Hand-over after the visit to a group of care homes

They want a passive lumbar assist suit: unpowered, worn over work clothes, that helps staff straighten up after bending over beds and baths. Their people bend all day, and backs are their main cause of sick leave. We expect to sell 2,000 a year.

What they asked for:
- At 45 degrees of lumbar bend and 35 of the hips, about 4 N m of help at the spine. At 60 and 100 degrees, 9 N m.
- No pull when standing upright. The waist should be held firmer in a bend than upright, because staff take off corsets that are always tight.
- Free movement: 90 degrees forward at the spine, 25 sideways, 35 of twist, and 120 at the hips, with no hard stop.
- Staff sit between jobs, so nothing may stand more than 30 mm off the small of the back.
- Under 700 g.
- Quick to slacken with one hand for walking about.
- Nowhere to charge anything.

First size is S: waist 750 to 800 mm and thigh 480 to 540 mm, both over clothing. Back lengths within that size differ by about 30 mm either way, and each suit is shared between shifts.

Use is indoors, warm and damp, with sweat and a 40 °C wash. The homes own the suits and mend them in their own linen room, which has an industrial flat-bed sewing machine. Worn parts must be replaceable there.

Price level is the middle of the market: dearer than a back belt, far below a powered device.

Our side is an ordinary sewn-goods maker: cutting presses, laser and knife tables, welding, printing and embroidery, several kinds of sewing machine, and outside suppliers for webbing, foam, buckles, moulded plastics, bent wire and pressed metal.

---

**What a bend offers to work with**

With nothing to charge, the energy must come from the wearer's own trunk as it goes down. A band down the back lies about 107 mm behind the lumbar joint and 119 mm behind the hips. It lengthens as follows:

| Posture (lumbar / hips) | Growth at spine, L | Growth at hip, H |
|---|---|---|
| 45° / 35° | 84 mm | 73 mm |
| 60° / 100° | 112 mm | 208 mm |
| 90° / 120° | 168 mm | 250 mm |

Two bands at 20° to the spine give 4 N m when each pulls 20 N: 2 × 20 × 0.107 × cos 20° = 4.0. For 9 N m each must pull about 45 N.

**Choosing the path of the pull**

| Option | Result |
|---|---|
| Rigid back frame with sprung thigh levers | Needs extra joints to follow 25° of side bend and 35° of twist, and puts hard parts behind a seated wearer. Rejected. |
| One plain elastic per side, shoulder to thigh | Sized for 20 N at the first posture, it is 20 / 157 = 0.127 N/mm. At the second it gives 41 N, or 8 N m: short of 9. It does nothing for the waist. Rejected. |
| Elastic with a strap folded through a floating pulley | Hip movement counts twice, and the strap's other end can tighten the waist. Chosen. |

Each upper elastic runs from a shoulder to a strap. The strap turns in a pulley behind the opposite hip, rises to a guide on the waist belt and runs round the flank to the front buckle. A lower elastic ties the pulley to a thigh cuff.

The bands cross. Run down the same side, they would lean only about 8° inward. Crossed, they lean 20°, and at 70 N draw each pad toward the spine with 24 N instead of about 10, which helps to keep it on the shoulder.

**Two spring rates**

The upper elastic is 0.23 N/mm and the lower one 0.55. Leaving friction out, the upper tension is k₁k₂(L + 2H) / (k₂ + 4k₁) = 0.086 × (L + 2H):

- first posture: 20 N
- second posture: 45 N
- both joints at their limits: 57 N

I rate the load path at 70 N, which leaves room for a tight setting, but not for friction on the guide's side. The pulley then carries 140 N. The guide, where the strap turns through a right angle, carries 70 × √2 = 99 N.

The upper elastic has 325 mm of free length and the lower one's legs about 218. At the limits they stretch by 77 and 96%.

**Rings that the strap slides in**

The pulley is a flat acetal ring, 74 by 44 by 4 mm, with two 44 mm slots. Webbing and elastic each turn round a 15 mm bar with rounded edges. A wheel on a pin would add thickness and parts. The guide is a 3 mm acetal ring with a 60 mm slot, because the 38 mm strap crosses it at 44° and so takes up 53 mm. Outside it measures 96 by 41 mm.

Both rings need that much round their slots. With bars and cheeks 6 mm shallower, I estimate 28 to 29 MPa at the slot ends under the rated load, against a fatigue strength of about 30. At the present size, bending and pull in a cheek come to 600 N mm / 131 mm³ + 70 N / 57 mm² = 5.8 MPa in the pulley, and 760 / 149 + 50 / 52 = 6.1 MPa in the guide. The tight corner of a slot raises this about 2.5 times, to some 15 MPa, or half that strength.

The pulley can travel 95 mm down. The lap between elastic and strap therefore starts 155 mm above it: 155 − 95 − 40 of take-up leaves 20 mm for the pulley's bar and the lap's slant.

**Holding on to the body**

- **Shoulder pads** are 3 mm foam between lining and face, about 80 mm wide. Non-stretch underarm straps hold their tips to the belt, so that the elastics stretch and the pads stay put.
- **Chest strap** has four studs for two sockets at 42 mm pitch, which gives three settings.
- **Belt** is about 885 mm long and 112 high at the spine. Ribbed elastic at the flanks lets it give. Four polypropylene stays stiffen the back, and the guide tabs are sewn between them.
- **Cuffs** are about 690 mm long and taper with the thigh, so an upward pull seats them.

**What each family is made of**

| Pieces | Material | Process |
|---|---|---|
| Pad, cuff and front-section layers, yoke | polyester mesh or ribbed cloth, nylon loop pile, closed-cell foam | die-cut |
| Belt core, lumbar pad | closed-cell foam | die-cut |
| Belt lining, lumbar panel, side panels, chest strap | firm nylon, low-stretch nylon, corded elastic, polyester | laser-cut |
| Straps, tabs, loops, tapes | nylon or polyester webbing and tape | hot-cut to length |
| Upper and lower elastics | woven rubber elastic, 50 and 38 mm wide | hot-cut unstretched |
| Stays | polypropylene strip | die-cut |
| Pulley, guide loop | acetal | injection-moulded |
| Hook tapes | moulded nylon hook sheet | die-cut |
| Buckle, ladder locks, snaps, binding, thread | acetal; tape; polyester | bought |

Narrow goods come woven to width and keep their selvedges, so all but the pierced chest strap need only a hot blade. Pad and cuff layers differ in length because they curve round the body. Matching notches in their edges let the sewer ease them together, and the binding hides the notches. The moulded rings are flat, with through slots, and need no side actions. Their gates sit in the middle of a bar, so that no weld line falls at a slot's end.

There are no cables or hoses.

**Sewing order and mending**

1. Baste and bind the pads and cuffs.
2. Build the belt and close the stay pockets. Only then sew on the guide tabs, each with a box and cross of 52 stitches for 99 N.
3. Join the pads to the yoke and chest strap, and tie them to the belt with the underarm straps.
4. Sew the upper elastics to the shoulders and to the pulley straps.
5. Thread the pulley straps through pulley, guide, keeper and buckle, and hem them last. A hem is 5.4 mm thick. It won't pass the pulley's 5 mm slot, and it also stops the strap from slipping out of the buckle.
6. Pass the lower elastics through the pulleys, and sew their ends to the cuffs.

A worn elastic or pulley is replaced by unpicking and resewing its anchors.

**Check against the brief**

| Target | Verdict |
|---|---|
| 4 and 9 N m | About 4: met by calculation if spine and hips bend together; 9: missed, 7.7 with friction on the way down; to be tested |
| No pull upright | Met by setting the straps at the buckle |
| Waist firmer in a bend | Met: the pull round it rises from nothing to 20 N a side at the first posture and 45 N at the second, less friction |
| 90° forward, 120° at the hips | Met by the bands, which stretch by 77 and 96% of a possible 150, and by the pulley's travel; not shown for the underarm straps; elastic life and the pads' slide to be tested |
| 25° sideways, 35° twist | To be tested |
| 30 mm off the small of the back | Met by the bands: 20 mm from lumbar pad to the outermost; to be tried with the longer strap tails |
| Under 700 g | Met by estimate: harness 140 + belt 170 + cuffs 100 + elastics and rings 134 = 544 g |
| One-hand slackening | Partly missed, see below |
| Waist 750 to 800 mm | Met: the ends lap by about 125 to 75 mm |
| Thigh 480 to 540 mm | Met: the cuff laps by at least 140 mm |
| Back length ±30 mm | Met: pulley straps draw in 40 mm or let out 110, and the underarm straps adjust by 30 either way too |
| Mending in the linen room | Met for bands, rings and buckle, with unpicking; missed for the snaps, which need a setting tool, so I supply both halves of the chest strap as spares with their snaps set, to be sewn in there |
| 40 °C wash, sweat and damp | To be tested |
| Middle price, 2,000 a year | Not costed: materials, sewing time and the rings' moulds must be added up |

What stays open:

- **Slackening.** An open buckle half slides back only some 60 to 70 mm before it meets its keeper. Short steps are free; long strides still feel a pull. The keepers must move back along the belt until a half can slide 2 × 73 = 146 mm, enough for a stride of 35° at the hip, and the pulley straps must be longer by as much as the keepers move, or their hems meet them before 110 mm is let out. How the strap then lies round the hip has to be tried, and whether its tail, which can now reach the guides, stays out from behind a seated wearer.
- **Friction.** At a coefficient of 0.15, a half turn round the pulley lets one strand pull 1.6 times the other. Spine, hips and waist will then not share the pull quite as worked out above, so all three need measuring, bending and rising. Going down to the second posture, the upper tension is only 0.23 × 528 / (1 + 5.2 × 0.23 / 0.55) = 38 N, or 7.7 N m. The lower elastic must be stiffer, or the pulley slide more easily. At the limits the strand to the guide reaches 1.6 × 48 = 77 N, so guide, tab seam and buckle must be rated higher.
- **Lower elastic.** I trust its rate up to 150 mm of stretch. The second posture takes it to about 165 and the limits to 209, so it needs a cycling test; if it fails, a band that keeps its rate to 230 must replace it, as friction at the pulley adds some 20.
- **Rings.** A ring that breaks in a deep bend lets stretched elastics whip back. The deep bars and cheeks that guard against this make both kinds larger, but no thicker behind the back. Their stress is worked out, not measured, and must be tested.
- **Pads.** The underarm straps don't stretch, so both pads slide forward over the shoulders in a forward bend, and the raised one does in a side bend. How far, and what that adds to the upper elastics' stretch, must be worked out.

The model that follows still has the old keepers and pulley straps. I won't release it until both are redrawn, the points above are settled, the new straps have been tried on and the rings have passed their test; the spare chest straps go out with the first delivery.

design.py (build123d, millimetres) builds the pieces and their assembly, and ends with product, the parts list, where each made piece names the folder of its shop programs. Its other words: bodies: what moves as one, the first standing still; joins: how the copies of a body hold; joints: a tree, each at 0 in the pose drawn; holds_by: the pair that keeps a setting, or hand, or load; order: each copy with the way it comes from, and how far; show: about six seconds of the product at work; stands: false if it is held, hung or bolted down; mounted: what a wall, door or bench holds; slings: cloth or cord fast to two bodies; yearly: how many are made in a year; spec: the ratings, loads, sizes and flows of such a product; turn: leaves its place by turning. Part 1 of 2:

FILE: design.py
"""Passive lumbar assist suit, size S, as worn by a display torso. The wearer faces -y; the wearer's left is +x.

Each upper elastic runs from a shoulder across the back to a pulley strap. That strap turns in a floating pulley behind the
other hip, rises to a guide on the waist belt and goes round the flank to the buckle. The lower elastic ties the pulley to the
thigh cuff. A bend stretches both. With 0.23 and 0.55 N/mm, the pulley's 2 to 1 and friction left out, 45 degrees of the lumbar
spine and 35 of the hips give 20 N at each shoulder, 40 N at each thigh and 4 N m at the spine; 60 and 100 degrees give 45 N,
91 N and 9 N m. Upright, the elastics are neither slack nor taut: the straps are set to that at the buckle, by up to 40 in or 110 out.
The upper elastic has 325 of free length and the legs of the lower one 218, so the first bend stretches them by 26 and 33%,
and the second by 61 and 76%. The pull of the pulley straps also draws the belt tight. There is no motor, board or cable."""

import math
from collections import Counter
from functools import cache
from itertools import pairwise

from build123d import *


# Stock
LINING, FACE, PAD_FOAM, BELT_FOAM, MESH = 0.5, 1, 3, 2, 1.5
WEBBING, TAPE, LABEL, ELASTIC, HOOK = 1.2, 1, 0.5, 1.5, 1
BINDING, BINDING_LIP, BINDING_BEAD = 0.5, 7, 1.6
BAND, LEG_BAND, STRAP, CHEST_BAND, NARROW_BAND = 50, 38, 38, 25, 20  # all woven to width
SLOT_PLAY, PLY = 1.5, WEBBING + 0.1
SEAM_ALLOWANCE, EDGE_SEAM, BINDING_SEAM, SEAM_SINK = 10, 2.5, 5.5, 0.2  # the thread draws a binding in along its seam
THREAD, THREAD_HIGH = 0.6, 0.25  # a row of lockstitch, 3 long each, is drawn as one line of its top thread
NOTCH = 2.5  # radius of the matching notches, which end 3 short of the binding's seam
HEM_EYE, HEM_WRAP, HEM_RADIUS = 3, 20, 5  # a hem is 5.4 thick, and can't pass the 2.25 behind a ladder bar
PAD_OUT, PAD_IN = PAD_FOAM / 2 + FACE, -PAD_FOAM / 2 - LINING
BELT_OUT, BELT_IN = BELT_FOAM / 2 + FACE, -BELT_FOAM / 2 - LINING
OVERLAP = BELT_OUT - BELT_IN + 2 * BINDING

# A panel of the body is (x, y, z, turn, tilt, radius): a point on it, its normal as turned from the front toward +x
# and tilted up, and the radius that leads into it. A pattern is a list of corners (u, v, radius).

# Waist belt; u runs from the spine toward the wearer's right
WAIST_Z, LOIN_Y = 365, 90
LOIN = (0, LOIN_Y, WAIST_Z, 180, 0)
FLANK = (133, 10, WAIST_Z, 90, 6, 44)
HIP_BONE = (97, -56, WAIST_Z, 36, 3, 58)
BELLY = (0, -87, WAIST_Z, 0, 0, 112)
BELT_HALF = [(150, 54, 900), (441, 72, 38), (445, -10, 38), (160, -58, 700)]
BELT = [*BELT_HALF, *[(-u, v, r) for u, v, r in BELT_HALF[::-1]]]
BACK_SEAM, FRONT_SEAM = 188, 273  # between them the belt is ribbed elastic alone
RIB_GROOVE, RIB_DEPTH, RIB_PITCH, RIB_COUNT, RIB_LOW, RIB_SLANT, RIB_MARGIN = 0.9, 0.25, 4.5, 21, -38, 4.5, 2  # woven in, between the rubber cords
STAY_LENGTH, STAY_WIDTH, STAY_PLAY, STAY_V, POCKET_MARGIN = 84, 12, 0.5, -2, 2.5
POCKET_U, POCKET_WIDTH = 67.5, STAY_WIDTH + 2 * POCKET_MARGIN  # a twin pocket on each side, outboard of the guide's tab
STAY_PLACES = [side * POCKET_U + k * POCKET_WIDTH / 2 for side in (-1, 1) for k in (-1, 1)]
LUMBAR_PAD = (176, 96, 8)  # length, height, corner
BELT_HOOK = (392, 26, 9, 70, 50)  # u, v, heading, length, width
KEEPER_LENGTH, KEEPER_FOOT, KEEPER_BACK, KEEPER_DROP, KEEPER_LEAN = 66, 7, 1, 23, 12
SEAM_TAPE_LENGTH, SEAM_TAPE_RISE = 83, 16
KEEPER_RAMP, KEEPER_RADIUS = 45, 2

# Guides, pulleys and elastics
DIAGONAL = 20
PULLEY_X, PULLEY_Z, PULLEY_LEAN = 50, 274, DIAGONAL / 2
PULLEY_THICK, PULLEY_BAR, PULLEY_WEB, PULLEY_SLOT, PULLEY_CHEEK, PULLEY_EDGE = 4, 15, 4, 5, 15, 1.8
PULLEY_SPAN, PULLEY_DROP = STRAP + 1 + PULLEY_SLOT, 2 * PULLEY_SLOT + PULLEY_WEB + PULLEY_THICK  # both slots are alike, with round ends beside the band
PULLEY_TRAVEL = [-95, 55]  # at 120 degrees of the hip, and at 90 of the lumbar spine
GUIDE_RISE, GUIDE_SKEW, GUIDE_THICK, GUIDE_DEPTH, GUIDE_EDGE = 90, 44, 3, 12, 1.35
GUIDE_SPAN, GUIDE_SLOT, GUIDE_CORNER, GUIDE_BAR, GUIDE_CHEEK, GUIDE_TAB_BAR = 60, 6, 3, 17, 18, 15  # the span takes the strap aslant
TAB_BAND, TAB_LENGTH, TAB_RAMP, TAB_RADIUS = 38, 35, 30, 2
TAB_BOX = 11  # the box stitch on the tab's flat end keeps 7 from the guide's bar and 10 from the nearest stay
TAKE_UP, LAP_ROOM, STRAP_LAP = 40, 20, 40  # the room takes the pulley's bar, 13, and the slant of the lap's end, 4.4
STRAP_LEAD = -PULLEY_TRAVEL[0] + TAKE_UP + LAP_ROOM + STRAP_LAP  # the lap is clear of the pulley at full travel with the strap drawn in
CROSSING_START, CROSSING_RAMP, CROSSING_RADIUS = 70, 3, 100
LEG_SPREAD, INNER_LEG, OUTER_LEG = 8, 233, 244
ANCHOR_PATCH = (0, -20, 0, 145, 25)  # low on the cuff, so that the legs stretch over nearly all their length
WAIST_STRAND_Y = LOIN_Y + BELT_OUT + WEBBING / 2
RISING_STRAND_Y = WAIST_STRAND_Y + WEBBING + GUIDE_THICK
PULLEY_Y = RISING_STRAND_Y + (WEBBING + PULLEY_THICK) / 2
FALLING_STRAND_Y = PULLEY_Y + (WEBBING + PULLEY_THICK) / 2
OUTER_SEAT = (0, 84, 104, 180, -12, 100)
INNER_SEAT = (0, 84, 114, 180, -9, 100)
LANDING_RADIUS = 60

# Shoulder pads; u runs from the shoulder blade forward
BACK = (0, FALLING_STRAND_Y - WEBBING / 2 - ELASTIC - PAD_OUT, 600, 180, 0, 120)
UPPER_BACK = (110, 88, 712, 180, 22, 120)
SHOULDER = (130, 40, 749, 90, 82, 26)
COLLARBONE = (135, -22, 701, 30, 40, 40)
BREASTBONE = (130, -55, 648, 43, 17, 40)
BREAST = (136, -52, 612, 49, 0, 40)
RIBS = (135, -37, 545, 50, -12, 150)
PAD = [(-85, -36, 15), (90, -42, 900), (252, -35, 90), (338, 64, 12), (288, 104, 40), (214, 40, 55), (150, 49, 200), (60, 38, 600), (-85, 34, 15)]
PAD_NOTCHES = (65, 195, 280)
PAD_RIB_GROOVE, PAD_RIB_PITCH, PAD_RIB_DEPTH = 0.8, 3, 0.15  # woven into the face's cloth
YOKE_HALF = [(-8, 0, 90), (-28, 150, 15), (75, 138, 60), (175, 40, 30)]
ELASTIC_END = 20
NAME_LABEL = (191, 4, 112, 66, 21)
PAD_TAPE, PAD_TAPE_SEAMS = (218, 3, 110, 64, 22), (-26, 0)
TIP_LOOP = (325, 84, 42, 40, NARROW_BAND)  # both legs lap the pad by more than 1.5 times their width
TIP_BOX = 26  # the box stitch keeps 9 from the ladder lock

# Chest strap
CHEST = (0, -79, 646, 0, 17)
CHEST_RADIUS, CHEST_SEWN, SOCKET_SEWN = 8, 51, 57  # under their pads, both halves end a seam allowance past the pad tape's middle row
STUD_FIRST, STUD_PITCH, STUDS, SOCKETS = 92, 42, 4, 2  # the two pairs under the flap
STUD_TAPE_END, MESH_END = -46, 21
SNAP_CAP, SNAP_CAP_THICK, SNAP_POST, SNAP_RING, SNAP_BORE, SNAP_HIGH, SNAP_GAP = 11, 0.5, 3, 8.5, 6, 2, 2.6
MESH_HOLE, MESH_PITCH, MESH_ROW_PITCH, MESH_ROWS = 1.5, 4.2, 2.6, 7  # the open mesh is a closed knit that is pierced
MESH_SEAMS = (-88, -52, -14, MESH_END - EDGE_SEAM)

# Buckle and ladder locks; their slots take stock webbing of 38 and 20 mm
LADDER_BAR, LADDER_WRAP, LADDER_NOSE, LADDER_TAB, LADDER_RAIL = 6, 60, 1.4, 16, 3.6
BUCKLE_PLACE = (8, -103, 327, 0, -24, 10)  # it hangs over the belt's lower edge
BUCKLE_BAR, BUCKLE_SLOT, BUCKLE_THICK, BUCKLE_MOUTH = 26, STRAP + 2, 10.5, -20
BUCKLE_WINDOW, BUCKLE_WALL, BUCKLE_PRONG = (-4, 15), 2.2, 2.4
BUCKLE_WIDTH, BUCKLE_OVAL = BUCKLE_SLOT + 2 * LADDER_RAIL, (10, 7.5, 0.4)  # the seat of the size sticker: half axes and depth
TWIST, TWIST_SKEW, TWIST_RADIUS, TWIST_RUN = 14, -40, 20, 27  # from lying on the belt to the buckle's tilt
STRAP_END, STRAP_HEM = 890, 20  # both straps are of one length
TAIL_START, TAIL_FLARE, TAIL_FLARE_RADIUS, TAIL_OUT, TAIL_SKEW, TAIL_CURL, TAIL_TURN = 13, 20, 10, 46, -39, 3, 30
LOCK_BAR, LOCK_THICK = 14, 8
UNDERARM_FOLD = (20, 30, 10, 35)  # run, angle, radius, skew
UNDERARM_LENGTH = 150  # its anchor inside the belt
UNDERARM_TAIL, UNDERARM_HEM, UNDERARM_HANG = 80, 15, (42, 16, 10)  # where the tail hangs off the strap: run, angle, radius

# Thigh cuffs; u runs from the back of the thigh toward the other leg
CUFF_X, CUFF_Z, CUFF_SIZE, CUFF_CONE = 86, 58, 78, 3
CUFF_FRONT_RADIUS, CUFF_BACK_RADIUS = 70, 35
LEFT_FLAP_TURN, RIGHT_FLAP_TURN = 56, 36
CUFF = [(-318, 15, 20), (-150, 42, 700), (130, 42, 700), (310, 7, 200), (380, -27, 10), (364, -84, 20), (215, -59, 700), (60, -40, 600), (-140, -44, 700), (-300, -66, 20)]
CUFF_NOTCHES = (-262, -122, 0, 125, 270)
CUFF_HOOK = (280, -28, -13, 50, 50)

# Display torso: rows (z, x, y, half width, depth to the front, depth to the back, fullness in front, fullness behind, slope)
CLOTH, HEM_BAND, RING_POINTS, RING_STEPS, PRESS_SOFT = 1, 12, 48, 3, 1.5
HEM_ROWS = [
    (250, 0, -3, 158, 90, 95, 2.5, 2.6, -0.22), (278, 0, -2, 152, 88, 94, 2.6, 2.7, -0.13), (305, 0, 0, 144, 88, 92, 2.8, 3, -0.05),
    (345, 0, 0, 138, 90, 92, 3, 3, 0), (385, 0, 0, 132, 90, 92, 3, 3, 0)]
SHIRT_ROWS = [
    HEM_ROWS[-1], (420, 0, 0, 124, 83, 88, 2.4, 2.8, 0), (455, 0, 0, 124, 80, 87, 2.2, 2.6, 0), (490, 0, 0, 129, 82, 88, 2.1, 2.6, 0),
    (525, 0, 0, 137, 87, 90, 2.2, 2.6, 0), (560, 0, 5, 146, 96, 88, 2.5, 2.7, 0), (595, 0, 10, 153, 102, 84, 2.8, 2.8, 0),
    (630, 0, 15, 158, 98, 79, 2.8, 2.9, 0), (665, 0, 22, 165, 91, 72, 2.3, 2.9, 0), (698, 0, 28, 174, 87, 61, 1.7, 2.8, 0.03),
    (722, 0, 34, 174, 86, 47, 1.4, 2.7, 0.06), (737, 0, 35, 150, 83, 39, 1.4, 2.4, 0.09), (746, 0, 24, 108, 72, 43, 1.6, 2.1, 0.15),
    (753, 0, 8, 80, 56, 55, 1.9, 1.9, 0.27)]
COLLAR_ROWS = [SHIRT_ROWS[-1], (761, 0, 6, 74, 52, 53, 2, 2, 0.31), (768, 0, 4, 66, 47, 50, 2, 2, 0.34)]
NECK_ROWS = [
    COLLAR_ROWS[-1], (769, 0, -4, 54, 42, 50, 2, 2, 0.29), (776, 0, -11, 43, 38, 42, 2, 2, 0.2), (800, 0, -19, 40, 39, 39, 2, 2, 0.25),
    (826, 0, -27, 39, 38, 38, 2, 2, 0.35), (851, 0, -34, 37, 37, 37, 2, 2, 0.5)]
STUMP_ROWS = [
    (0, CUFF_X, 0, 54, 54, 54, 2, 2, 0), (7, CUFF_X, 0, 67, 67, 67, 2, 2.2, 0), (20, CUFF_X, 0, 80, 79, 79, 2.1, 3, 0), (50, CUFF_X, 0, 88, 86, 86, 2.3, 3.6, 0)]
LEG_ROWS = [
    STUMP_ROWS[-1], (75, 85, 0, 85, 84, 85, 2.2, 3.4, 0), (104, 83, 0, 74, 76, 80, 2.1, 2.4, 0), (142, 78, 0, 76, 78, 83, 2.1, 2.2, -0.05),
    (188, 64, -2, 91, 84, 89, 2.4, 2.3, -0.14), (HEM_ROWS[0][0] - HEM_BAND, 44, -3, 114, 89, 94, 2.3, 2.3, HEM_ROWS[0][-1])]
SLEEVE_ROWS = [  # x, y, z, slant, half height, half depth
    (140, 46, 680, 90, 50, 32), (178, 46, 674, 79, 54, 34), (198, 44, 654, 62, 57, 38), (212, 39, 628, 44, 52, 43), (228, 34, 598, 34, 48, 46)]
RIDGE, SHIRT_HEM_SEAM, SLEEVE_HEM_SEAM, COLLAR_SEAM, NECK_SEAM, NECK_WELD_RING = 0.6, 6, 18, 2, 2, 4  # the seams stand proud
SHORTS_SEAM, SHORTS_SEAM_RADIUS = [(67, 252), (64, 239), (55, 222), (43, 208), (29, 198), (16, 194)], 1.8  # x, z

# Where the suit presses the torso in: x from, x to, z from, z to
PAD_ZONE, YOKE_ZONE, CHEST_ZONE = (92, 200, 520, 765), (0, 200, 420, 735), (0, 120, 632, 660)
BELT_ZONE, FLANK_ZONE, CUFF_ZONE, CROTCH_ZONE = (0, 200, 302, 424), (112, 200, 362, 480), (0, 200, 10, 105), (0, 200, 130, 300)
LOIN_ZONE = (0, 86, 312, 414)

# The wearer's axes
LUMBAR, HIP = (0, -5, 410), (CUFF_X, -20, 260)


def flipped(v):
    return Vector(-v.X, v.Y, v.Z)


def other_side(row):
    return (-row[0], row[1], row[2], -row[3], *row[4:])


def with_radius(row, radius):
    return (*row[:5], radius)


def panel(row, h=0, heading=0):
    """The plane of a panel, h above it. Its x runs level to the right, as seen from outside, or is turned up from there."""
    x, y, z, turn, tilt = row[:5]
    return Plane(Pos(x, y, z) * Rot(0, 0, turn) * Rot(90 - tilt, 0, 0) * Rot(0, 0, heading)).offset(h)


def shifted(plane, u=0, v=0, h=0, heading=0):
    return Plane(plane.location * Pos(u, v, h) * Rot(0, 0, heading))


class Drape:
    """The way of a flat pattern over the body: flat panels with rolled bends between them.
    A pattern is drawn in u (along) and v (across); h is the height over the way."""

    def __init__(self, plane, rolls=()):
        self.panels, self.rolls, self.bends = [plane], [], []
        for axis, angle in rolls:
            self.roll(axis, angle)

    def roll(self, axis, angle):
        """Bends the cloth round an axis that is parallel to its last panel."""
        last = self.panels[-1]
        centre = last.to_local_coords(axis.position)
        along = last.to_local_coords(axis.position + axis.direction) - centre
        ahead = Vector(-along.Y, along.X) * math.copysign(1, centre.Z)
        width = abs(centre.Z) * math.radians(angle)
        origin = axis.position + (last.from_local_coords(-ahead * width) - axis.position).rotate(axis, angle)
        self.panels.append(Plane(origin, last.x_dir.rotate(axis, angle), last.z_dir.rotate(axis, angle)))
        self.rolls.append((axis, angle))
        self.bends.append((Vector(centre.X, centre.Y), ahead, width, centre.Z))
        return self

    def onto(self, row, h=0):
        """Bends it onto a panel of the body, h above that; a negative radius is hollow."""
        last, target = self.panels[-1], panel(row)
        along = last.z_dir.cross(target.z_dir)
        slide = target.z_dir.cross(along)
        foot = target.origin - target.z_dir * row[5]
        centre = foot - slide * (((foot - last.origin).dot(last.z_dir) + row[5] + h) / slide.dot(last.z_dir))
        return self.roll(Axis(centre, along), last.z_dir.get_angle(target.z_dir))

    def crease(self, frame, angle, radius):
        """Bends it from the y axis of a frame on its last panel, away from the frame's z; a negative radius, toward it."""
        return self.roll(Axis(frame.offset(-radius).origin, frame.y_dir * math.copysign(1, radius)), angle)

    def fold(self, run, angle, radius, skew=0):
        """Goes on along u past the last bend, and bends there."""
        return self.crease(shifted(self.panels[-1], self.end() + run, heading=skew), angle, radius)

    def doubled(self, frame, bar, wrap, nose):
        """Leads webbing, which comes along -x of the frame, round a bar over its origin and back on top of itself."""
        radius, hollow = (bar + WEBBING) / 2, nose + WEBBING / 2
        self.roll(Axis(frame.offset(radius).origin, frame.y_dir), 180 + wrap)
        return self.roll(Axis(frame.from_local_coords((nose_place(bar, wrap, nose), 0, PLY + hollow)), -frame.y_dir), wrap)

    def end(self):
        """Where the line v = 0 leaves the last bend."""
        if not self.bends:
            return 0
        start, ahead, width, _ = self.bends[-1]
        return (start.dot(ahead) + width) / ahead.X

    def spot(self, point):
        """The u and v of a point on the last panel."""
        return tuple(self.panels[-1].to_local_coords(point))[:2]

    def raised(self, h):
        return Drape(self.panels[0].offset(h), self.rolls)

    def reversed(self):
        return Drape(self.panels[-1], [(axis.reverse(), angle) for axis, angle in self.rolls[::-1]])

    def mirrored(self):
        first = self.panels[0]
        rolls = [(Axis(flipped(axis.position), -flipped(axis.direction)), angle) for axis, angle in self.rolls]
        return Drape(Plane(flipped(first.origin), flipped(first.x_dir), flipped(first.z_dir)), rolls)

    def stretched(self, u, v, h):
        """Where u, v lies in the pattern of the layer h higher."""
        spot = moved = Vector(u, v)
        for start, ahead, width, radius in self.bends:
            if (run := (spot - start).dot(ahead)) <= 0:
                break
            moved -= ahead * (min(run, width) * h / radius)
        return moved.X, moved.Y

    def at(self, u, v, h=0):
        spot = Vector(u, v)
        for plane, (axis, _), (start, ahead, width, radius) in zip(self.panels, self.rolls, self.bends):
            run = max((spot - start).dot(ahead), 0)
            if run < width:
                arm = plane.from_local_coords(spot - ahead * run + Vector(0, 0, h)) - axis.position
                return axis.position + arm.rotate(axis, math.degrees(run / abs(radius)))
        return self.panels[-1].from_local_coords((u, v, h))

    def tangents(self, h):
        """Point and normal of the planes that touch it, h above it, on each panel and at each quarter of a bend."""
        for plane, (axis, angle) in zip(self.raised(h).panels, [*self.rolls, (Axis.Z, 0)]):
            for turn in sorted({angle * k / 4 for k in range(4)}):
                yield axis.position + (plane.origin - axis.position).rotate(axis, turn), plane.z_dir.rotate(axis, turn)

    def parts(self, pattern):
        """The pattern cut up where bends begin and end: panels have even numbers, bends odd ones."""
        out, rest = [], pattern.faces()
        lines = [Plane(start + ahead * run, z_dir=ahead) for start, ahead, width, _ in self.bends for run in (0, width)]
        for k, line in enumerate(lines):
            faces = [f for face in rest for f in Compound(face.split(line, Keep.ALL)).faces()]
            rest = [f for f in faces if line.to_local_coords(f.center()).Z > 0]
            out += [(k, f) for f in faces if f not in rest]
        return out + [(len(lines), f) for f in rest]

    def seam(self, k, edge, h, out=0):
        """An edge of the pattern as it lies on the body, moved out to its right."""
        spots = [edge @ t + (edge % t).cross(Vector(0, 0, out)) for t in ((1 - math.cos(math.pi * i / 24)) / 2 for i in range(25))]
        spots = [self.at(p.X, p.Y, h) for p in spots]
        if k % 2 == 0 and edge.geom_type == GeomType.CIRCLE:
            return Edge.make_three_point_arc(*spots[::12])
        if k % 2 == 0 or ((spots[0] + spots[-1]) / 2 - spots[12]).length < 1e-7:
            return Edge.make_line(spots[0], spots[-1])
        return Edge.make_spline(spots)

    def skin(self, parts, h):
        for k, face in parts:
            if k % 2 == 0:
                yield self.panels[k // 2].offset(h) * face
                continue
            (axis, angle), (start, ahead, _, _) = self.rolls[k // 2], self.bends[k // 2]
            across = Vector(-ahead.Y, ahead.X)
            middle = start + across * (face.center() - start).dot(across) + Vector(0, 0, h)
            ruling = self.panels[k // 2] * Edge.make_line(middle - across * 300, middle + across * 300)
            roller = Face.revolve(ruling.rotate(axis, -10), angle + 20, axis)
            outer, *holes = [Wire([self.seam(k, edge, h) for edge in wire.edges()]) for wire in (face.outer_wire(), *face.inner_wires())]
            patch = (roller - roller.make_holes([outer])).face()
            yield patch.make_holes(holes) if holes else patch

    def edges(self, parts):
        """The cut edges: those that no two parts share."""
        middle = lambda edge: tuple(round(c, 3) for c in edge @ 0.5)
        count = Counter(middle(edge) for _, face in parts for edge in face.edges())
        return [(k, face, edge) for k, face in parts for edge in face.edges() if count[middle(edge)] == 1]

    def wall(self, parts, low, high):
        for k, _, edge in self.edges(parts):
            if k % 2 == 0:
                yield self.panels[k // 2].offset(low) * Face.extrude(edge, (0, 0, high - low))
            else:
                yield Face.make_surface_from_curves(self.seam(k, edge, low), self.seam(k, edge, high))

    def bead(self, parts, low, high):
        """The fold of a binding tape round the cut edges."""
        for k, face, edge in self.edges(parts):
            right = -1 if face.is_inside(edge @ 0.5 + (edge % 0.5).cross(Vector(0, 0, 0.01))) else 1
            turns = [math.pi * i / 5 for i in range(6)]
            lines = [self.seam(k, edge, (low + high) / 2 + (high - low) / 2 * math.cos(t), right * BINDING_BEAD * math.sin(t)) for t in turns]
            yield from (Face.make_surface_from_curves(a, b) for a, b in zip(lines, lines[1:]))


def nose_place(bar, wrap, nose):
    """How far behind a bar doubled webbing closes again."""
    radius, hollow = (bar + WEBBING) / 2, nose + WEBBING / 2
    return (radius + hollow - (PLY + hollow - radius) * math.cos(math.radians(wrap))) / math.sin(math.radians(wrap))


def ramp(rise, angle, radius):
    """The straight between the two bends of a step, and the step's whole length."""
    turn = math.radians(angle)
    slope = (rise - 2 * radius * (1 - math.cos(turn))) / math.sin(turn)
    return slope, 2 * radius * math.sin(turn) + slope * math.cos(turn)


def outline(corners):
    with BuildSketch() as pattern:
        with BuildLine():
            FilletPolyline([c[:2] for c in corners], radius=[c[2] for c in corners], close=True)
        make_face()
    return pattern.sketch if pattern.face().normal_at().Z > 0 else Sketch([-pattern.face()])


def strip(u, v, heading, length, width, radius):
    """The corners of a length of tape about its middle."""
    corners = [Vector(a * length / 2, b * width / 2).rotate(Axis.Z, heading) for a, b in ((-1, -1), (1, -1), (1, 1), (-1, 1))]
    return [(u + c.X, v + c.Y, radius) for c in corners]


def band(start, end, width):
    """A length of woven band, with square ends."""
    with BuildSketch() as pattern:
        with Locations(((start + end) / 2, 0)):
            Rectangle(abs(end - start), width)
    return pattern.sketch


def furrows(lines, width):
    with BuildSketch() as pattern:
        for a, b in ((Vector(a), Vector(b)) for a, b in lines):
            with Locations((a + b) / 2):
                Rectangle((b - a).length + width / 2, width, rotation=math.degrees(math.atan2(b.Y - a.Y, b.X - a.X)))
    return pattern.sketch


def seam_rows(start, end, width, crossings):
    """Two rows of stitches along u, that far apart, and rows across between them."""
    v = width / 2
    return [*[((start, side), (end, side)) for side in (-v, v)], *[((u, -v), (u, v)) for u in crossings]]


def stitching(lines):
    """The thread that lies on flat cloth along these rows."""
    with BuildPart() as thread:
        extrude(furrows(lines, THREAD), amount=THREAD_HIGH)
    return thread.part


def box_stitch(length, band_width):
    """A box with a cross in it, on the end of a band that lies along x."""
    u, v = length / 2, band_width / 2 - EDGE_SEAM
    return stitching([*seam_rows(-u, u, 2 * v, (-u, u)), ((-u, -v), (u, v)), ((-u, v), (u, -v))])


def cloth(way, pattern, thickness, lines=(), width=0, depth=0):
    """A piece that is cut flat to its pattern, and whose middle layer goes that way. The lines are furrows that its cloth is woven with."""
    parts, half = way.parts(pattern), thickness / 2
    lands, floors = (way.parts(pattern - furrows(lines, width)), way.parts(furrows(lines, width))) if lines else (parts, [])
    with BuildPart() as piece:
        add(Solid(Shell([
            *way.skin(parts, -half), *way.wall(parts, -half, half), *way.skin(lands, half),
            *way.wall(floors, half - depth, half), *way.skin(floors, half - depth)])))
    piece.part.way, piece.part.pattern, piece.part.thickness, piece.part.relief = way, pattern, thickness, (lines, width, depth)
    return piece.part


def raised_outline(way, corners, h):
    return outline([(*way.stretched(u, v, h), radius) for u, v, radius in corners])


def notched_outline(way, corners, h, notches):
    """The pattern of the layer h above the core, with a notch in both edges at each u. Notch on notch, the layers are sewn into the body's curve."""
    whole, core_edge = raised_outline(way, corners, h), outline(corners).wire()
    spots = [spot for u in notches for spot in core_edge.intersect(Edge.make_line((u, -200), (u, 200))).vertices()]
    with BuildSketch() as pattern:
        add(whole)
        for spot in spots:
            with Locations(whole.wire().closest_points(way.stretched(spot.X, spot.Y, h))[0]):
                Circle(NOTCH, mode=Mode.SUBTRACT)
    return pattern.sketch


def layer(way, corners, low, thickness, notches=()):
    """Cloth that lies on a way, with its underside at the height low."""
    h = low + thickness / 2
    return cloth(way.raised(h), notched_outline(way, corners, h, notches), thickness)


def laid_band(way, place, low, thickness):
    """A length of band that lies on a way at (u, v, heading, length, width), with its underside at the height low."""
    (u, v, heading, length, width), h = place, low + thickness / 2
    start = shifted(way.panels[0], *way.stretched(u, v, h), h, heading)
    return cloth(Drape(start, way.rolls), band(-length / 2, length / 2, width), thickness)


def hemmed(way, u, length, side):
    """Turns a strap's end back at u, onto its last panel's upper side (1) or underside (-1). Gives the u at which it then ends."""
    last, onward = way.panels[-1], math.copysign(1, way.bends[-1][1].X)
    fold = Plane(last.from_local_coords((u, 0)), last.x_dir * -onward, last.z_dir * side)
    return way.doubled(fold, HEM_EYE, HEM_WRAP, HEM_RADIUS).spot(fold.from_local_coords((length, 0)))[0]


def opposite(piece):
    """The same piece for the other side: its pattern is turned over."""
    lines, width, depth = piece.relief
    return cloth(piece.way.mirrored(), mirror(piece.pattern, Plane.XZ), piece.thickness, [[(u, -v) for u, v, *_ in line] for line in lines], width, depth)


def binding(way, corners, low, high):
    """Tape folded round the edge of the layers between two heights, with its seam on the outer lip."""
    whole, top = outline(corners), high + BINDING
    inside, seam_out, seam_in = (offset(whole, -depth) for depth in (BINDING_LIP, BINDING_SEAM - THREAD / 2, BINDING_SEAM + THREAD / 2))
    edge, lip, field, seam = way.parts(whole), way.parts(whole - inside), way.parts(inside), way.parts(seam_out - seam_in)
    with BuildPart() as tape:
        add(Solid(Shell([
            *[face for h in (low - BINDING, low, high) for face in way.skin(lip, h)],
            *way.skin(way.parts(whole - seam_out), top), *way.skin(way.parts(seam_in - inside), top),
            *way.wall(seam, top - SEAM_SINK, top), *way.skin(seam, top - SEAM_SINK),
            *way.wall(field, low - BINDING, low), *way.wall(field, high, top),
            *way.wall(edge, low, high), *way.bead(edge, low - BINDING, top)])))
    return tape.part


# Shoulder harness
# Ease: from a pad's back end, notch by notch, to its tip, the face is 3.0, 2.2, 1.0 and 0.1 longer than the core and the lining 2.7, 1.9, 0.9
# and 0.1 shorter, 2.0% at most. With ends and notches matched, the lining is stretched and basted to the core, then the face is eased on and basted.

@cache
def pad_way():
    way = Drape(panel(UPPER_BACK, heading=90 + DIAGONAL)).onto(BACK).reversed()
    for row in (SHOULDER, COLLARBONE, BREASTBONE, BREAST, RIBS):
        way.onto(row)
    return way


@cache
def make_left_pad_lining():
    return layer(pad_way(), PAD, PAD_IN, LINING, PAD_NOTCHES)


@cache
def make_left_pad_core():
    return layer(pad_way(), PAD, -PAD_FOAM / 2, PAD_FOAM, PAD_NOTCHES)


@cache
def make_left_pad_face():
    h = (PAD_FOAM + FACE) / 2
    pattern = raised_outline(pad_way(), PAD, h)
    field, box = offset(pattern, -BINDING_LIP).face(), pattern.bounding_box()
    threads = [Edge.make_line((box.min.X, v), (box.max.X, v)) for v in range(round(box.min.Y), round(box.max.Y), PAD_RIB_PITCH)]
    ribs = [(edge @ 0, edge @ 1) for edge in field.intersect(Compound(threads)).edges()]
    return cloth(pad_way().raised(h), notched_outline(pad_way(), PAD, h, PAD_NOTCHES), FACE, ribs, PAD_RIB_GROOVE, PAD_RIB_DEPTH)


@cache
def make_left_pad_binding():
    return binding(pad_way(), PAD, PAD_IN, PAD_OUT)


@cache
def make_left_pad_tape():
    return laid_band(pad_way(), PAD_TAPE, PAD_OUT, TAPE)


@cache
def make_left_pad_tape_seam():
    """Round the tape and twice across it; the rows of its inner half hold the chest strap."""
    u, v = (size / 2 - EDGE_SEAM for size in PAD_TAPE[3:])
    rows = furrows(seam_rows(-u, u, 2 * v, (-u, *PAD_TAPE_SEAMS, u)), THREAD)
    return cloth(make_left_pad_tape().way.raised((TAPE + THREAD_HIGH) / 2), rows, THREAD_HIGH)


def make_right_pad_lining():
    return opposite(make_left_pad_lining())


def make_right_pad_core():
    return opposite(make_left_pad_core())


def make_right_pad_face():
    return opposite(make_left_pad_face())


def make_right_pad_binding():
    return mirror(make_left_pad_binding(), Plane.YZ)


def make_right_pad_tape():
    return opposite(make_left_pad_tape())


def make_right_pad_tape_seam():
    return opposite(make_left_pad_tape_seam())


def make_name_label():
    return opposite(laid_band(pad_way(), NAME_LABEL, PAD_OUT, LABEL))


def yoke_way():
    h = PAD_IN - BINDING - FACE / 2
    return Drape(panel((0, *UPPER_BACK[1:]), h, -90)).onto(BACK, h)


def yoke_corners():
    return [*YOKE_HALF, *[(u, -v, radius) for u, v, radius in YOKE_HALF[:0:-1]]]


def make_back_yoke():
    return cloth(yoke_way(), outline(yoke_corners()), FACE)


def make_yoke_binding():
    return binding(yoke_way(), yoke_corners(), -FACE / 2, FACE / 2)


def lock_frame():
    """On the ladder lock's top bar, with x along the underarm strap."""
    u, v, heading = TIP_LOOP[:3]
    return shifted(pad_way().panels[-1], u, v, (PAD_OUT + PAD_IN) / 2, heading)


def make_tip_loop():
    reach, width = TIP_LOOP[3:]
    radius = (PAD_OUT - PAD_IN + WEBBING) / 2
    way = Drape(Plane((-reach, 0, radius))).fold(reach, 180, radius)
    return cloth(way, band(0, way.end() + reach, width), WEBBING)


def make_tip_box_stitch():
    """Through both legs of the loop and the pad's face, core and lining between them: 47 stitches for the rated 70 N."""
    return box_stitch(TIP_BOX, NARROW_BAND)


def tip_box_frame():
    return shifted(lock_frame(), EDGE_SEAM + TIP_BOX / 2 - TIP_LOOP[3], h=(PAD_OUT - PAD_IN) / 2 + WEBBING)


def ladder(slot, thick):
    """The end of a buckle that takes webbing: two rails, the bar over the origin, and the finger tab along x."""
    nose = nose_place(LADDER_BAR, LADDER_WRAP, LADDER_NOSE)
    with BuildPart() as end:
        with BuildSketch():
            with Locations((-LADDER_BAR, 0)):
                Rectangle(LADDER_BAR + LADDER_TAB - 3, slot + 2 * LADDER_RAIL, align=(Align.MIN, Align.CENTER))
            fillet(vertices().group_by(Axis.X)[-1], LADDER_RAIL - 0.5)
            Rectangle(4 * LADDER_TAB, slot, mode=Mode.SUBTRACT)
        extrude(amount=thick)
        fillet(edges().filter_by(Axis.X).filter_by(lambda e: abs(e.center().Y) > slot / 2 + 1), 1.5)
        with Locations((0, 0, WEBBING + LADDER_BAR / 2)):
            Cylinder(LADDER_BAR / 2, slot + 1, rotation=(90, 0, 0))
        with Locations((nose, 0, WEBBING + PLY + LADDER_NOSE)):
            Cylinder(LADDER_NOSE, slot + 1, rotation=(90, 0, 0))
        with BuildSketch(Plane.XY.offset(WEBBING + PLY + 0.6)):
            Ellipse(LADDER_TAB, slot * 0.8)
            with Locations((nose + 0.5, 0)):
                Rectangle(LADDER_TAB, slot + 1, align=(Align.MIN, Align.CENTER), mode=Mode.INTERSECT)
        extrude(amount=thick - 2 * WEBBING - 2)
    return end.part


def make_ladder_lock():
    slot = NARROW_BAND + SLOT_PLAY
    with BuildPart() as lock:
        with Locations((LOCK_BAR, 0, -WEBBING - LADDER_BAR / 2)):
            add(ladder(slot, LOCK_THICK))
        with BuildSketch(Plane.XZ.offset(slot / 2)):
            with Locations((LOCK_BAR / 2 - 2, 0)):
                SlotOverall(LOCK_BAR + 1, LADDER_BAR)
        rail = extrude(amount=LADDER_RAIL - 0.6)
        mirror(rail, Plane.XZ)
        Cylinder((PAD_OUT - PAD_IN) / 2, slot + 1, rotation=(90, 0, 0))
    return lock.part


@cache
def underarm_way():
    """From the ladder bar to the inside of the waist belt."""
    way = Drape(shifted(lock_frame(), LOCK_BAR, h=-(LADDER_BAR + WEBBING) / 2)).fold(*UNDERARM_FOLD)
    return way.onto(with_radius(FLANK, -UNDERARM_FOLD[2]), BELT_IN - WEBBING / 2).onto(with_radius(LOIN, FLANK[5]), BELT_IN - WEBBING / 2)


@cache
def make_left_underarm_strap():
    """Webbing, so that the pad stays put against the upper elastic."""
    lead = underarm_way()
    way = lead.reversed().doubled(lead.panels[0], LADDER_BAR, LADDER_WRAP, LADDER_NOSE)
    run, angle, radius = UNDERARM_HANG
    hang = way.roll(*lead.rolls[0]).spot(lead.at(run, 0))[0]
    way.crease(shifted(way.panels[-1], hang, heading=180), angle, radius)
    end = hemmed(way, hang + run - UNDERARM_TAIL, UNDERARM_HEM, -1)
    return cloth(way, band(end, UNDERARM_LENGTH, NARROW_BAND), WEBBING)


def make_right_underarm_strap():
    return opposite(make_left_underarm_strap())


def chest_way(row, h, thickness):
    return Drape(panel(CHEST, h)).onto(with_radius(row, CHEST_RADIUS), PAD_IN - thickness / 2)


def stud_places(count):
    return [(STUD_FIRST - STUD_PITCH * k, 0) for k in range(STUDS - count, STUDS)]


def snap_tape(way, breast, start, end, count):
    with BuildSketch() as pattern:
        add(band(start, end, CHEST_BAND))
        with Locations(*stud_places(count)):
            Circle(SNAP_POST / 2, mode=Mode.SUBTRACT)
    return cloth(way.onto(breast, PAD_IN - WEBBING / 2), pattern.sketch, WEBBING)


def make_chest_stud_tape():
    way = chest_way(BREASTBONE, 0, WEBBING)
    return snap_tape(way, BREAST, STUD_TAPE_END, way.end() + CHEST_SEWN, STUDS)


def make_stud_tape_seam():
    """Along both edges of the tape, and across it between the studs."""
    crossings = [STUD_TAPE_END + EDGE_SEAM, *[u - STUD_PITCH / 2 for u, _ in stud_places(STUDS)[:-1]]]
    return stitching(seam_rows(crossings[0], STUD_FIRST + SNAP_RING / 2, CHEST_BAND - 2 * EDGE_SEAM, crossings))


def socket_way():
    return chest_way(other_side(BREASTBONE), SNAP_GAP + WEBBING, WEBBING)


def make_chest_socket_tape():
    return snap_tape(socket_way(), other_side(BREAST), socket_way().end() - SOCKET_SEWN, MESH_END, SOCKETS)


def mesh_start():
    return socket_way().end() + CHEST_RADIUS + MESH_PITCH / 2


def make_chest_mesh():
    """A facing that carries no load: the socket tape behind it takes the strap's pull."""
    way, first = socket_way().raised((WEBBING + MESH) / 2), mesh_start()
    holes = [(first + MESH_PITCH * (i + j % 2 / 2), MESH_ROW_PITCH * (j - (MESH_ROWS - 1) / 2)) for i in range(int((MESH_SEAMS[-1] - first) / MESH_PITCH)) for j in range(MESH_ROWS)]
    with BuildSketch() as pattern:
        add(band(way.end() - 1, MESH_END, CHEST_BAND))
        with Locations(*[(u, v) for u, v in holes if min(abs(u - seam) for seam in MESH_SEAMS) > MESH_HOLE]):
            Circle(MESH_HOLE / 2, mode=Mode.SUBTRACT)
    return cloth(way, pattern.sketch, MESH)


def make_mesh_seam():
    """Along both edges of the mesh, and across it between the snaps."""
    return stitching(seam_rows(mesh_start(), MESH_SEAMS[-1], CHEST_BAND - 2 * EDGE_SEAM, MESH_SEAMS))


def snap_half(outside, bore, high, floor):
    """Cap, post and ring, as set through tape whose middle is z = 0."""
    face = WEBBING / 2
    with BuildPart() as half:
        with BuildSketch(Plane.XZ):
            Polygon((0, -face - SNAP_CAP_THICK), (SNAP_CAP / 2, -face - SNAP_CAP_THICK), (SNAP_CAP / 2, -face), (SNAP_POST / 2, -face), (SNAP_POST / 2, face),
                    (outside / 2, face), (outside / 2, face + high), (bore / 2, face + high), (bore / 2, face + floor), (0, face + floor), align=None)
            fillet(vertices().group_by(Axis.Y)[-1], 0.4)
        revolve(axis=Axis.Z)
    return half.part


def make_snap_stud():
    return snap_half(SNAP_RING, SNAP_BORE, SNAP_HIGH, 0.4)


def make_snap_socket():
    return snap_half(SNAP_CAP, SNAP_RING, SNAP_HIGH, SNAP_GAP - SNAP_HIGH)


# Waist belt

@cache
def belt_way():
    """From the end of the right flap, round the back, to the left end under it."""
    front_corner = with_radius(HIP_BONE, BELLY[5])
    right = Drape(panel(LOIN)).onto(other_side(FLANK)).onto(other_side(HIP_BONE), OVERLAP).onto(BELLY, OVERLAP).onto(front_corner, OVERLAP)
    return right.reversed().onto(FLANK).onto(HIP_BONE).onto(BELLY).onto(other_side(front_corner))


def belt_part(start, end, low, thickness, slots=(), ribs=()):
    """One layer of the belt between two upright cuts, with its underside at the height low."""
    h = low + thickness / 2
    place, reach = lambda u, v: belt_way().stretched(u, v, h), max(v for _, v, _ in BELT) + 1
    with BuildSketch() as pattern:
        add(raised_outline(belt_way(), BELT, h))
        first, last = sorted((start, end))
        Polygon(place(first, -reach), place(last, -reach), place(last, reach), place(first, reach), align=None, mode=Mode.INTERSECT)
        for u in slots:
            with Locations((u, STAY_V)):
                SlotOverall(STAY_LENGTH + STAY_PLAY, STAY_WIDTH + STAY_PLAY, rotation=90, mode=Mode.SUBTRACT)
    return cloth(belt_way().raised(h), pattern.sketch, thickness, [(place(*a), place(*b)) for a, b in ribs], RIB_GROOVE, RIB_DEPTH)


def make_belt_lining():
    """Firm nylon: with the lumbar panel it forms the stays' pockets and carries the underarm straps."""
    return belt_part(-BACK_SEAM, BACK_SEAM, BELT_IN, LINING)


def make_belt_core():
    return belt_part(SEAM_ALLOWANCE - BACK_SEAM, BACK_SEAM - SEAM_ALLOWANCE, -BELT_FOAM / 2, BELT_FOAM, STAY_PLACES)


def make_lumbar_pad():
    """Between the stays and the wearer."""
    with BuildSketch() as pattern:
        RectangleRounded(*LUMBAR_PAD)
    return cloth(Drape(Plane.XY), pattern.sketch, PAD_FOAM)


def make_stay():
    with BuildSketch() as pattern:
        SlotOverall(STAY_LENGTH, STAY_WIDTH, rotation=90)
    return cloth(Drape(Plane.XY), pattern.sketch, BELT_FOAM)


def make_lumbar_panel():
    return belt_part(-BACK_SEAM, BACK_SEAM, BELT_FOAM / 2, FACE)


def make_pocket_seam():
    """Shuts two stays in, through panel, core, lining and lumbar pad. It is chalked through a template, and sewn before the guides go on."""
    return stitching(seam_rows(-POCKET_WIDTH, POCKET_WIDTH, STAY_LENGTH + 2 * POCKET_MARGIN, (-POCKET_WIDTH, 0, POCKET_WIDTH)))


def side_panel(side):
    """Ribbed elastic, cut with its cords along the pull. At each end its allowance lies between lining and outer panel, in the place of the foam."""
    back, front = BACK_SEAM - SEAM_ALLOWANCE, FRONT_SEAM + SEAM_ALLOWANCE
    levels, climb = [RIB_LOW + RIB_PITCH * k for k in range(RIB_COUNT)], ((front - back) / 2 - RIB_MARGIN) * math.tan(math.radians(RIB_SLANT))
    ribs = [((side * (back + RIB_MARGIN), v - climb), (side * (front - RIB_MARGIN), v + climb)) for v in levels]
    return belt_part(side * back, side * front, -BELT_FOAM / 2, BELT_FOAM, ribs=ribs)


def make_left_side_panel():
    return side_panel(-1)


def make_right_side_panel():
    return side_panel(1)


def make_left_front_lining(side=-1):
    return belt_part(side * FRONT_SEAM, side * 2 * FRONT_SEAM, BELT_IN, LINING)


def make_left_front_core(side=-1):
    return belt_part(side * (FRONT_SEAM + SEAM_ALLOWANCE), side * 2 * FRONT_SEAM, -BELT_FOAM / 2, BELT_FOAM)


def make_left_front_panel(side=-1):
    return belt_part(side * FRONT_SEAM, side * 2 * FRONT_SEAM, BELT_FOAM / 2, FACE)


def make_right_front_lining():
    return make_left_front_lining(1)


def make_right_front_core():
    return make_left_front_core(1)


def make_right_front_panel():
    return make_left_front_panel(1)


def make_belt_binding():
    """Elastic, so that it gives with the side panels; it isn't drawn pinched onto them"""
    return binding(belt_way(), BELT, BELT_IN, BELT_OUT)


def make_belt_hook_tape():
    return layer(belt_way(), strip(*BELT_HOOK, 6), BELT_IN - HOOK, HOOK)


def keeper_frame(h):
    """On the seam tape at the left keeper, with x toward the back."""
    return shifted(panel(HIP_BONE, BELT_OUT + BINDING + h), KEEPER_BACK, -KEEPER_DROP, heading=KEEPER_LEAN)


def make_seam_tape():
    """Covers a front seam from binding to binding."""
    return cloth(Drape(Plane((0, SEAM_TAPE_RISE, -BINDING / 2), (0, 1, 0), (0, 0, 1))), band(-SEAM_TAPE_LENGTH / 2, SEAM_TAPE_LENGTH / 2, NARROW_BAND), BINDING)


def make_keeper():
    slope, step = ramp(2 * PLY, KEEPER_RAMP, KEEPER_RADIUS)
    bridge = KEEPER_LENGTH - 2 * (KEEPER_FOOT + step)
    way = Drape(Plane((0, -KEEPER_LENGTH / 2, TAPE / 2), (0, 1, 0), (0, 0, 1)))
    for run, side in ((KEEPER_FOOT, -1), (slope, 1), (bridge, 1), (slope, -1)):
        way.fold(run, KEEPER_RAMP, side * KEEPER_RADIUS)
    return cloth(way, band(0, way.end() + KEEPER_FOOT, NARROW_BAND), TAPE)


def buckle_block(start, end):
    with BuildPart() as block:
        with BuildSketch(Plane.YZ.offset(start)):
            RectangleRounded(BUCKLE_WIDTH, BUCKLE_THICK, 1.5, align=(Align.CENTER, Align.MIN))
        extrude(amount=end - start)
    return block.part


def make_buckle_socket():
    near, far = BUCKLE_WINDOW
    with BuildPart() as socket:
        add(buckle_block(BUCKLE_MOUTH, BUCKLE_BAR - LADDER_BAR))
        with BuildSketch(Plane.XY.offset(BUCKLE_WALL)):
            with Locations((BUCKLE_MOUTH, 0)):
                Rectangle(far + 2 - BUCKLE_MOUTH, BUCKLE_WIDTH - 2 * BUCKLE_WALL, align=(Align.MIN, Align.CENTER))
        extrude(amount=BUCKLE_THICK - 2 * BUCKLE_WALL, mode=Mode.SUBTRACT)
        with BuildSketch():
            with BuildLine():
                Polyline((far + 3, BUCKLE_WIDTH), (near, BUCKLE_WIDTH), (near, BUCKLE_WIDTH / 2 - 3))
                ThreePointArc((near, BUCKLE_WIDTH / 2 - 3), ((near + far) / 2, BUCKLE_WIDTH / 2 - 6), (far + 3, BUCKLE_WIDTH / 2 + 1))
                Line((far + 3, BUCKLE_WIDTH / 2 + 1), (far + 3, BUCKLE_WIDTH))
            make_face()
            mirror(about=Plane.XZ)
        extrude(amount=BUCKLE_THICK, mode=Mode.SUBTRACT)
        with BuildSketch(Plane.XY.offset(BUCKLE_THICK)):
            Ellipse(*BUCKLE_OVAL[:2])
        extrude(amount=-BUCKLE_OVAL[2], mode=Mode.SUBTRACT)
        with Locations((BUCKLE_BAR, 0, 0)):
            add(ladder(BUCKLE_SLOT, BUCKLE_THICK))
    return socket.part


def make_buckle_plug():
    (near, far), side, root = BUCKLE_WINDOW, BUCKLE_WIDTH / 2 - BUCKLE_WALL - 0.2, BUCKLE_MOUTH - 0.6
    with BuildPart() as plug:
        with Locations(Pos(-BUCKLE_BAR, 0, 0) * Rot(0, 0, 180)):
            add(ladder(BUCKLE_SLOT, BUCKLE_THICK))
        with Locations((BUCKLE_MOUTH, 0, 0)):
            Box(1, 2 * BUCKLE_WIDTH, BUCKLE_THICK, align=(Align.CENTER, Align.CENTER, Align.MIN), mode=Mode.SUBTRACT)
        with BuildSketch(Plane.XY.offset(BUCKLE_WALL + 0.2)):
            with BuildLine():
                Polyline((far - 3, side - 5), (near, side - BUCKLE_PRONG), (root + 3, side - BUCKLE_PRONG), (root + 3, 2), (far - 2, 1.5), (far - 2, 0), (root - 0.8, 0),
                         (root - 0.8, side), (near + 0.1, side), (near + 0.1, BUCKLE_WIDTH / 2))
                ThreePointArc((near + 0.1, BUCKLE_WIDTH / 2), ((near + far) / 2, side + 0.5), (far - 3, side - 5))
            make_face()
            mirror(about=Plane.XZ)
        extrude(amount=BUCKLE_THICK - 2 * BUCKLE_WALL - 0.4)
    return plug.part


# Elastics, pulleys and guides

def pulley_frame():
    """On the axis round which the left pulley's strap turns, with y up the pull."""
    return panel((PULLEY_X, PULLEY_Y, PULLEY_Z, 180, 0), heading=-PULLEY_LEAN)


def diagonal_frame(y):
    """At the left pulley, with x up the back toward the right shoulder."""
    return panel((PULLEY_X, y, PULLEY_Z, 180, 0), heading=90 - DIAGONAL)


def make_moving_pulley():
    with BuildPart() as ring:
        with BuildSketch():
            with Locations((0, -PULLEY_DROP / 2)):
                RectangleRounded(PULLEY_SPAN + 2 * PULLEY_CHEEK, PULLEY_DROP - PULLEY_THICK + 2 * PULLEY_BAR, PULLEY_BAR)
            for side in (1, -1):
                with Locations((0, (side * (PULLEY_SLOT + PULLEY_WEB) - PULLEY_DROP) / 2)):
                    SlotOverall(PULLEY_SPAN, PULLEY_SLOT, mode=Mode.SUBTRACT)
        extrude(amount=PULLEY_THICK / 2, both=True)
        fillet(edges().group_by(Axis.Z)[0] + edges().group_by(Axis.Z)[-1], PULLEY_EDGE)
    return ring.part

def guide_way(over=0):
    """The left pulley strap: down the diagonal, round the pulley, up to the guide and out along the waist.
    Where the two straps cross, one lies over the other."""
    way = Drape(shifted(diagonal_frame(FALLING_STRAND_Y + over), STRAP_LEAD, heading=180))
    if over:
        way.fold(STRAP_LEAD - CROSSING_START, CROSSING_RAMP, CROSSING_RADIUS).onto((PULLEY_X, FALLING_STRAND_Y, PULLEY_Z, 180, 0, -CROSSING_RADIUS))
    way.roll(Axis(pulley_frame().origin, pulley_frame().x_dir), 180)
    return way.fold(GUIDE_RISE, 180, -(GUIDE_THICK + WEBBING) / 2, GUIDE_SKEW)


def guide_frame():
    """On the axis round which the left pulley strap turns in its guide, with y toward the tab."""
    way = guide_way()
    axis, (_, ahead, width, _) = way.rolls[-1][0], way.bends[-1]
    crown = way.at(way.end() - width / 2 / ahead.X, 0)
    return Plane(axis.position + axis.direction * (crown - axis.position).dot(axis.direction), z_dir=(0, 1, 0), x_dir=axis.direction * -math.copysign(1, axis.direction.X))


def both_halves(half):
    return outline([*half, *[(-u, v, radius) for u, v, radius in half[::-1]]])


def make_guide_loop():
    low, high = GUIDE_THICK / 2, GUIDE_DEPTH - GUIDE_THICK / 2
    long, short = GUIDE_SPAN / 2, (TAB_BAND + SLOT_PLAY) / 2
    with BuildPart() as loop:
        with BuildSketch():
            add(both_halves([(long + GUIDE_CHEEK, low - GUIDE_BAR, GUIDE_CHEEK), (long + GUIDE_CHEEK, high + GUIDE_TAB_BAR, GUIDE_CHEEK)]))
            add(both_halves([(long, low, GUIDE_CORNER), (long, low + GUIDE_SLOT, GUIDE_CORNER), (short, high, GUIDE_CORNER)]), mode=Mode.SUBTRACT)
        extrude(amount=GUIDE_THICK / 2, both=True)
        fillet(edges().group_by(Axis.Z)[0] + edges().group_by(Axis.Z)[-1], GUIDE_EDGE)
    return loop.part


def make_guide_tab():
    radius, bar = (GUIDE_THICK + WEBBING) / 2, GUIDE_TAB_BAR - GUIDE_THICK / 2
    slope, run = ramp(2 * radius - PLY, TAB_RAMP, TAB_RADIUS)
    way = Drape(Plane((0, GUIDE_DEPTH + TAB_LENGTH, PLY - radius), (0, -1, 0), (0, 0, 1)))
    way.fold(TAB_LENGTH - run - bar, TAB_RAMP, -TAB_RADIUS).fold(slope, TAB_RAMP, TAB_RADIUS).fold(bar, 180, radius)
    return cloth(way, band(0, way.end() + TAB_LENGTH, TAB_BAND), WEBBING)


def make_tab_box_stitch():
    """Through both plies of the tab and all layers of the belt: 52 stitches for the rated 99 N."""
    return box_stitch(TAB_BOX, TAB_BAND)


def tab_box_frame():
    return shifted(guide_frame(), 0, GUIDE_DEPTH + TAB_LENGTH - EDGE_SEAM - TAB_BOX / 2, PLY - GUIDE_THICK / 2, 90)


def pulley_strap(over, lift, buckle, loose):
    """One straight length of webbing, drawn on the left. From the guide it goes round the flank and under the keeper,
    meets the buckle's bar square, and comes back under the keeper as the tail."""
    h, bar = BELT_OUT + BINDING + WEBBING / 2, shifted(panel(buckle), BUCKLE_BAR, h=WEBBING / 2)
    way = guide_way(over).onto(FLANK, h).onto(HIP_BONE, h + lift)
    way.crease(shifted(way.panels[-1], way.spot(keeper_frame(lift).origin)[0] + TWIST_RUN, heading=TWIST_SKEW), TWIST, -TWIST_RADIUS).onto(buckle, WEBBING / 2)
    corner, twist, hip_bone, loin = [(axis.reverse(), angle) for axis, angle in way.rolls[:-5:-1]]
    way.doubled(bar, LADDER_BAR, LADDER_WRAP, LADDER_NOSE).roll(*corner).roll(*twist)
    if loose:  # the tail hangs down behind itself
        way.crease(shifted(way.panels[-1], way.spot(keeper_frame(lift).origin)[0] + TAIL_START), TAIL_FLARE, TAIL_FLARE_RADIUS).fold(TAIL_OUT, 180, -TAIL_CURL, TAIL_SKEW)
    else:
        way.roll(*hip_bone).roll(loin[0], TAIL_TURN)
    end = hemmed(way, STRAP_END, STRAP_HEM, -1)
    return cloth(way, band(0, end, STRAP), WEBBING)


def make_left_pulley_strap():
    return pulley_strap(0, 0, BUCKLE_PLACE, loose=False)


def make_right_pulley_strap():
    return opposite(pulley_strap(PLY, OVERLAP, other_side(BUCKLE_PLACE), loose=True))


def upper_elastic(over, side):
    """0.23 N/mm. From the left pulley strap, lapped on its inner or outer side, to the right shoulder."""
    h = PAD_OUT + ELASTIC / 2
    way = Drape(shifted(diagonal_frame(FALLING_STRAND_Y + over + side * (WEBBING + ELASTIC) / 2), STRAP_LEAD - STRAP_LAP))
    for row in (UPPER_BACK, SHOULDER, COLLARBONE):
        way.onto(other_side(row), h)
    return cloth(way, band(0, way.end() - ELASTIC_END, BAND), ELASTIC)


def make_left_upper_elastic():
    return upper_elastic(0, -1)


def make_right_upper_elastic():
    return opposite(upper_elastic(PLY, 1))


def elastic_leg(side, seat):
    """From the left pulley's lower bar, over the seat, onto the cuff."""
    way = Drape(shifted(pulley_frame(), 0, -PULLEY_DROP, side * (PULLEY_THICK + ELASTIC) / 2, -90 - side * LEG_SPREAD))
    return way.onto(seat).onto(cuff_row(180, -LANDING_RADIUS, CUFF_X), BELT_OUT + BINDING + ELASTIC / 2)


@cache
def make_left_lower_elastic():
    """0.55 N/mm, both legs together."""
    outer = elastic_leg(1, OUTER_SEAT).onto(cuff_row(90, CUFF_BACK_RADIUS, CUFF_X), BELT_OUT + BINDING + ELASTIC / 2)
    way = outer.reversed().roll(Axis(shifted(pulley_frame(), 0, -PULLEY_DROP).origin, -pulley_frame().x_dir), 180)
    end = way.end() - INNER_LEG
    for axis, angle in elastic_leg(-1, INNER_SEAT).rolls:
        way.roll(axis, angle)
    return cloth(way, band(end, OUTER_LEG, LEG_BAND), ELASTIC)


def make_right_lower_elastic():
    return opposite(make_left_lower_elastic())


def make_anchor_patch():
    return laid_band(cuff_way(LEFT_FLAP_TURN), ANCHOR_PATCH, BELT_OUT + BINDING + ELASTIC, WEBBING)


# Thigh cuffs, about the middle of the left thigh
# Ease: from notch to notch a cuff's face is 2.3 longer than the core and its lining 2.0 shorter, 1.9% at most; in the two end spans, 1.4 or less.
# The layers are basted like a pad's, ends and notches matched, so that all three edges lie flush in the binding.

def cuff_row(turn, radius, x=0):
    return (*Vector(0, -CUFF_SIZE, CUFF_Z).rotate(Axis.Z, turn) + Vector(x, 0, 0), turn, -CUFF_CONE, radius)


@cache
def cuff_way(flap_turn):
    """From the under end in front, round the outside and the back, to the flap, whose tip stands off."""
    under = Drape(panel(cuff_row(180, 0))).onto(cuff_row(90, CUFF_BACK_RADIUS)).onto(cuff_row(0, CUFF_FRONT_RADIUS)).onto(cuff_row(-90, CUFF_FRONT_RADIUS))
    way = under.reversed().onto(cuff_row(-90, CUFF_BACK_RADIUS)).onto(cuff_row(0, CUFF_FRONT_RADIUS - OVERLAP), OVERLAP)
    return way.roll(under.rolls[1][0].reverse(), flap_turn)


def make_left_cuff_lining(flap_turn=LEFT_FLAP_TURN):
    return layer(cuff_way(flap_turn), CUFF, BELT_IN, LINING, CUFF_NOTCHES)


def make_left_cuff_core(flap_turn=LEFT_FLAP_TURN):
    return layer(cuff_way(flap_turn), CUFF, -BELT_FOAM / 2, BELT_FOAM, CUFF_NOTCHES)


def make_left_cuff_face(flap_turn=LEFT_FLAP_TURN):
    return layer(cuff_way(flap_turn), CUFF, BELT_FOAM / 2, FACE, CUFF_NOTCHES)


def make_left_cuff_binding(flap_turn=LEFT_FLAP_TURN):
    return binding(cuff_way(flap_turn), CUFF, BELT_IN, BELT_OUT)


def make_left_cuff_hook_tape():
    return layer(cuff_way(LEFT_FLAP_TURN), strip(*CUFF_HOOK, 6), BELT_IN - HOOK, HOOK)


def make_right_cuff_lining():
    return opposite(make_left_cuff_lining(RIGHT_FLAP_TURN))


def make_right_cuff_core():
    return opposite(make_left_cuff_core(RIGHT_FLAP_TURN))


def make_right_cuff_face():
    return opposite(make_left_cuff_face(RIGHT_FLAP_TURN))


def make_right_cuff_binding():
    return mirror(make_left_cuff_binding(RIGHT_FLAP_TURN), Plane.YZ)


def make_right_cuff_hook_tape():
    return opposite(make_left_cuff_hook_tape())


# The display torso that wears the suit: only its outermost skin is drawn

def pressing(way, h, zone, x=0):
    """The planes with which a piece presses on the torso's left: (point, normal, zone)."""
    return [(point + Vector(x, 0, 0), normal, zone) for point, normal in way.tangents(h) if normal.X > -0.01 or x]


@cache
def trunk_pressing():
    return [
        *pressing(pad_way(), PAD_IN - BINDING, PAD_ZONE),
        *pressing(yoke_way(), -FACE / 2 - BINDING, YOKE_ZONE),
        *pressing(chest_way(BREASTBONE, 0, WEBBING), -WEBBING, CHEST_ZONE),
        *pressing(Drape(underarm_way().panels[-2], underarm_way().rolls[-1:]), -WEBBING, FLANK_ZONE),
        *pressing(Drape(panel(LOIN)), BELT_IN - PAD_FOAM, LOIN_ZONE),
        *pressing(belt_way(), BELT_IN - BINDING + 0.2, BELT_ZONE)]
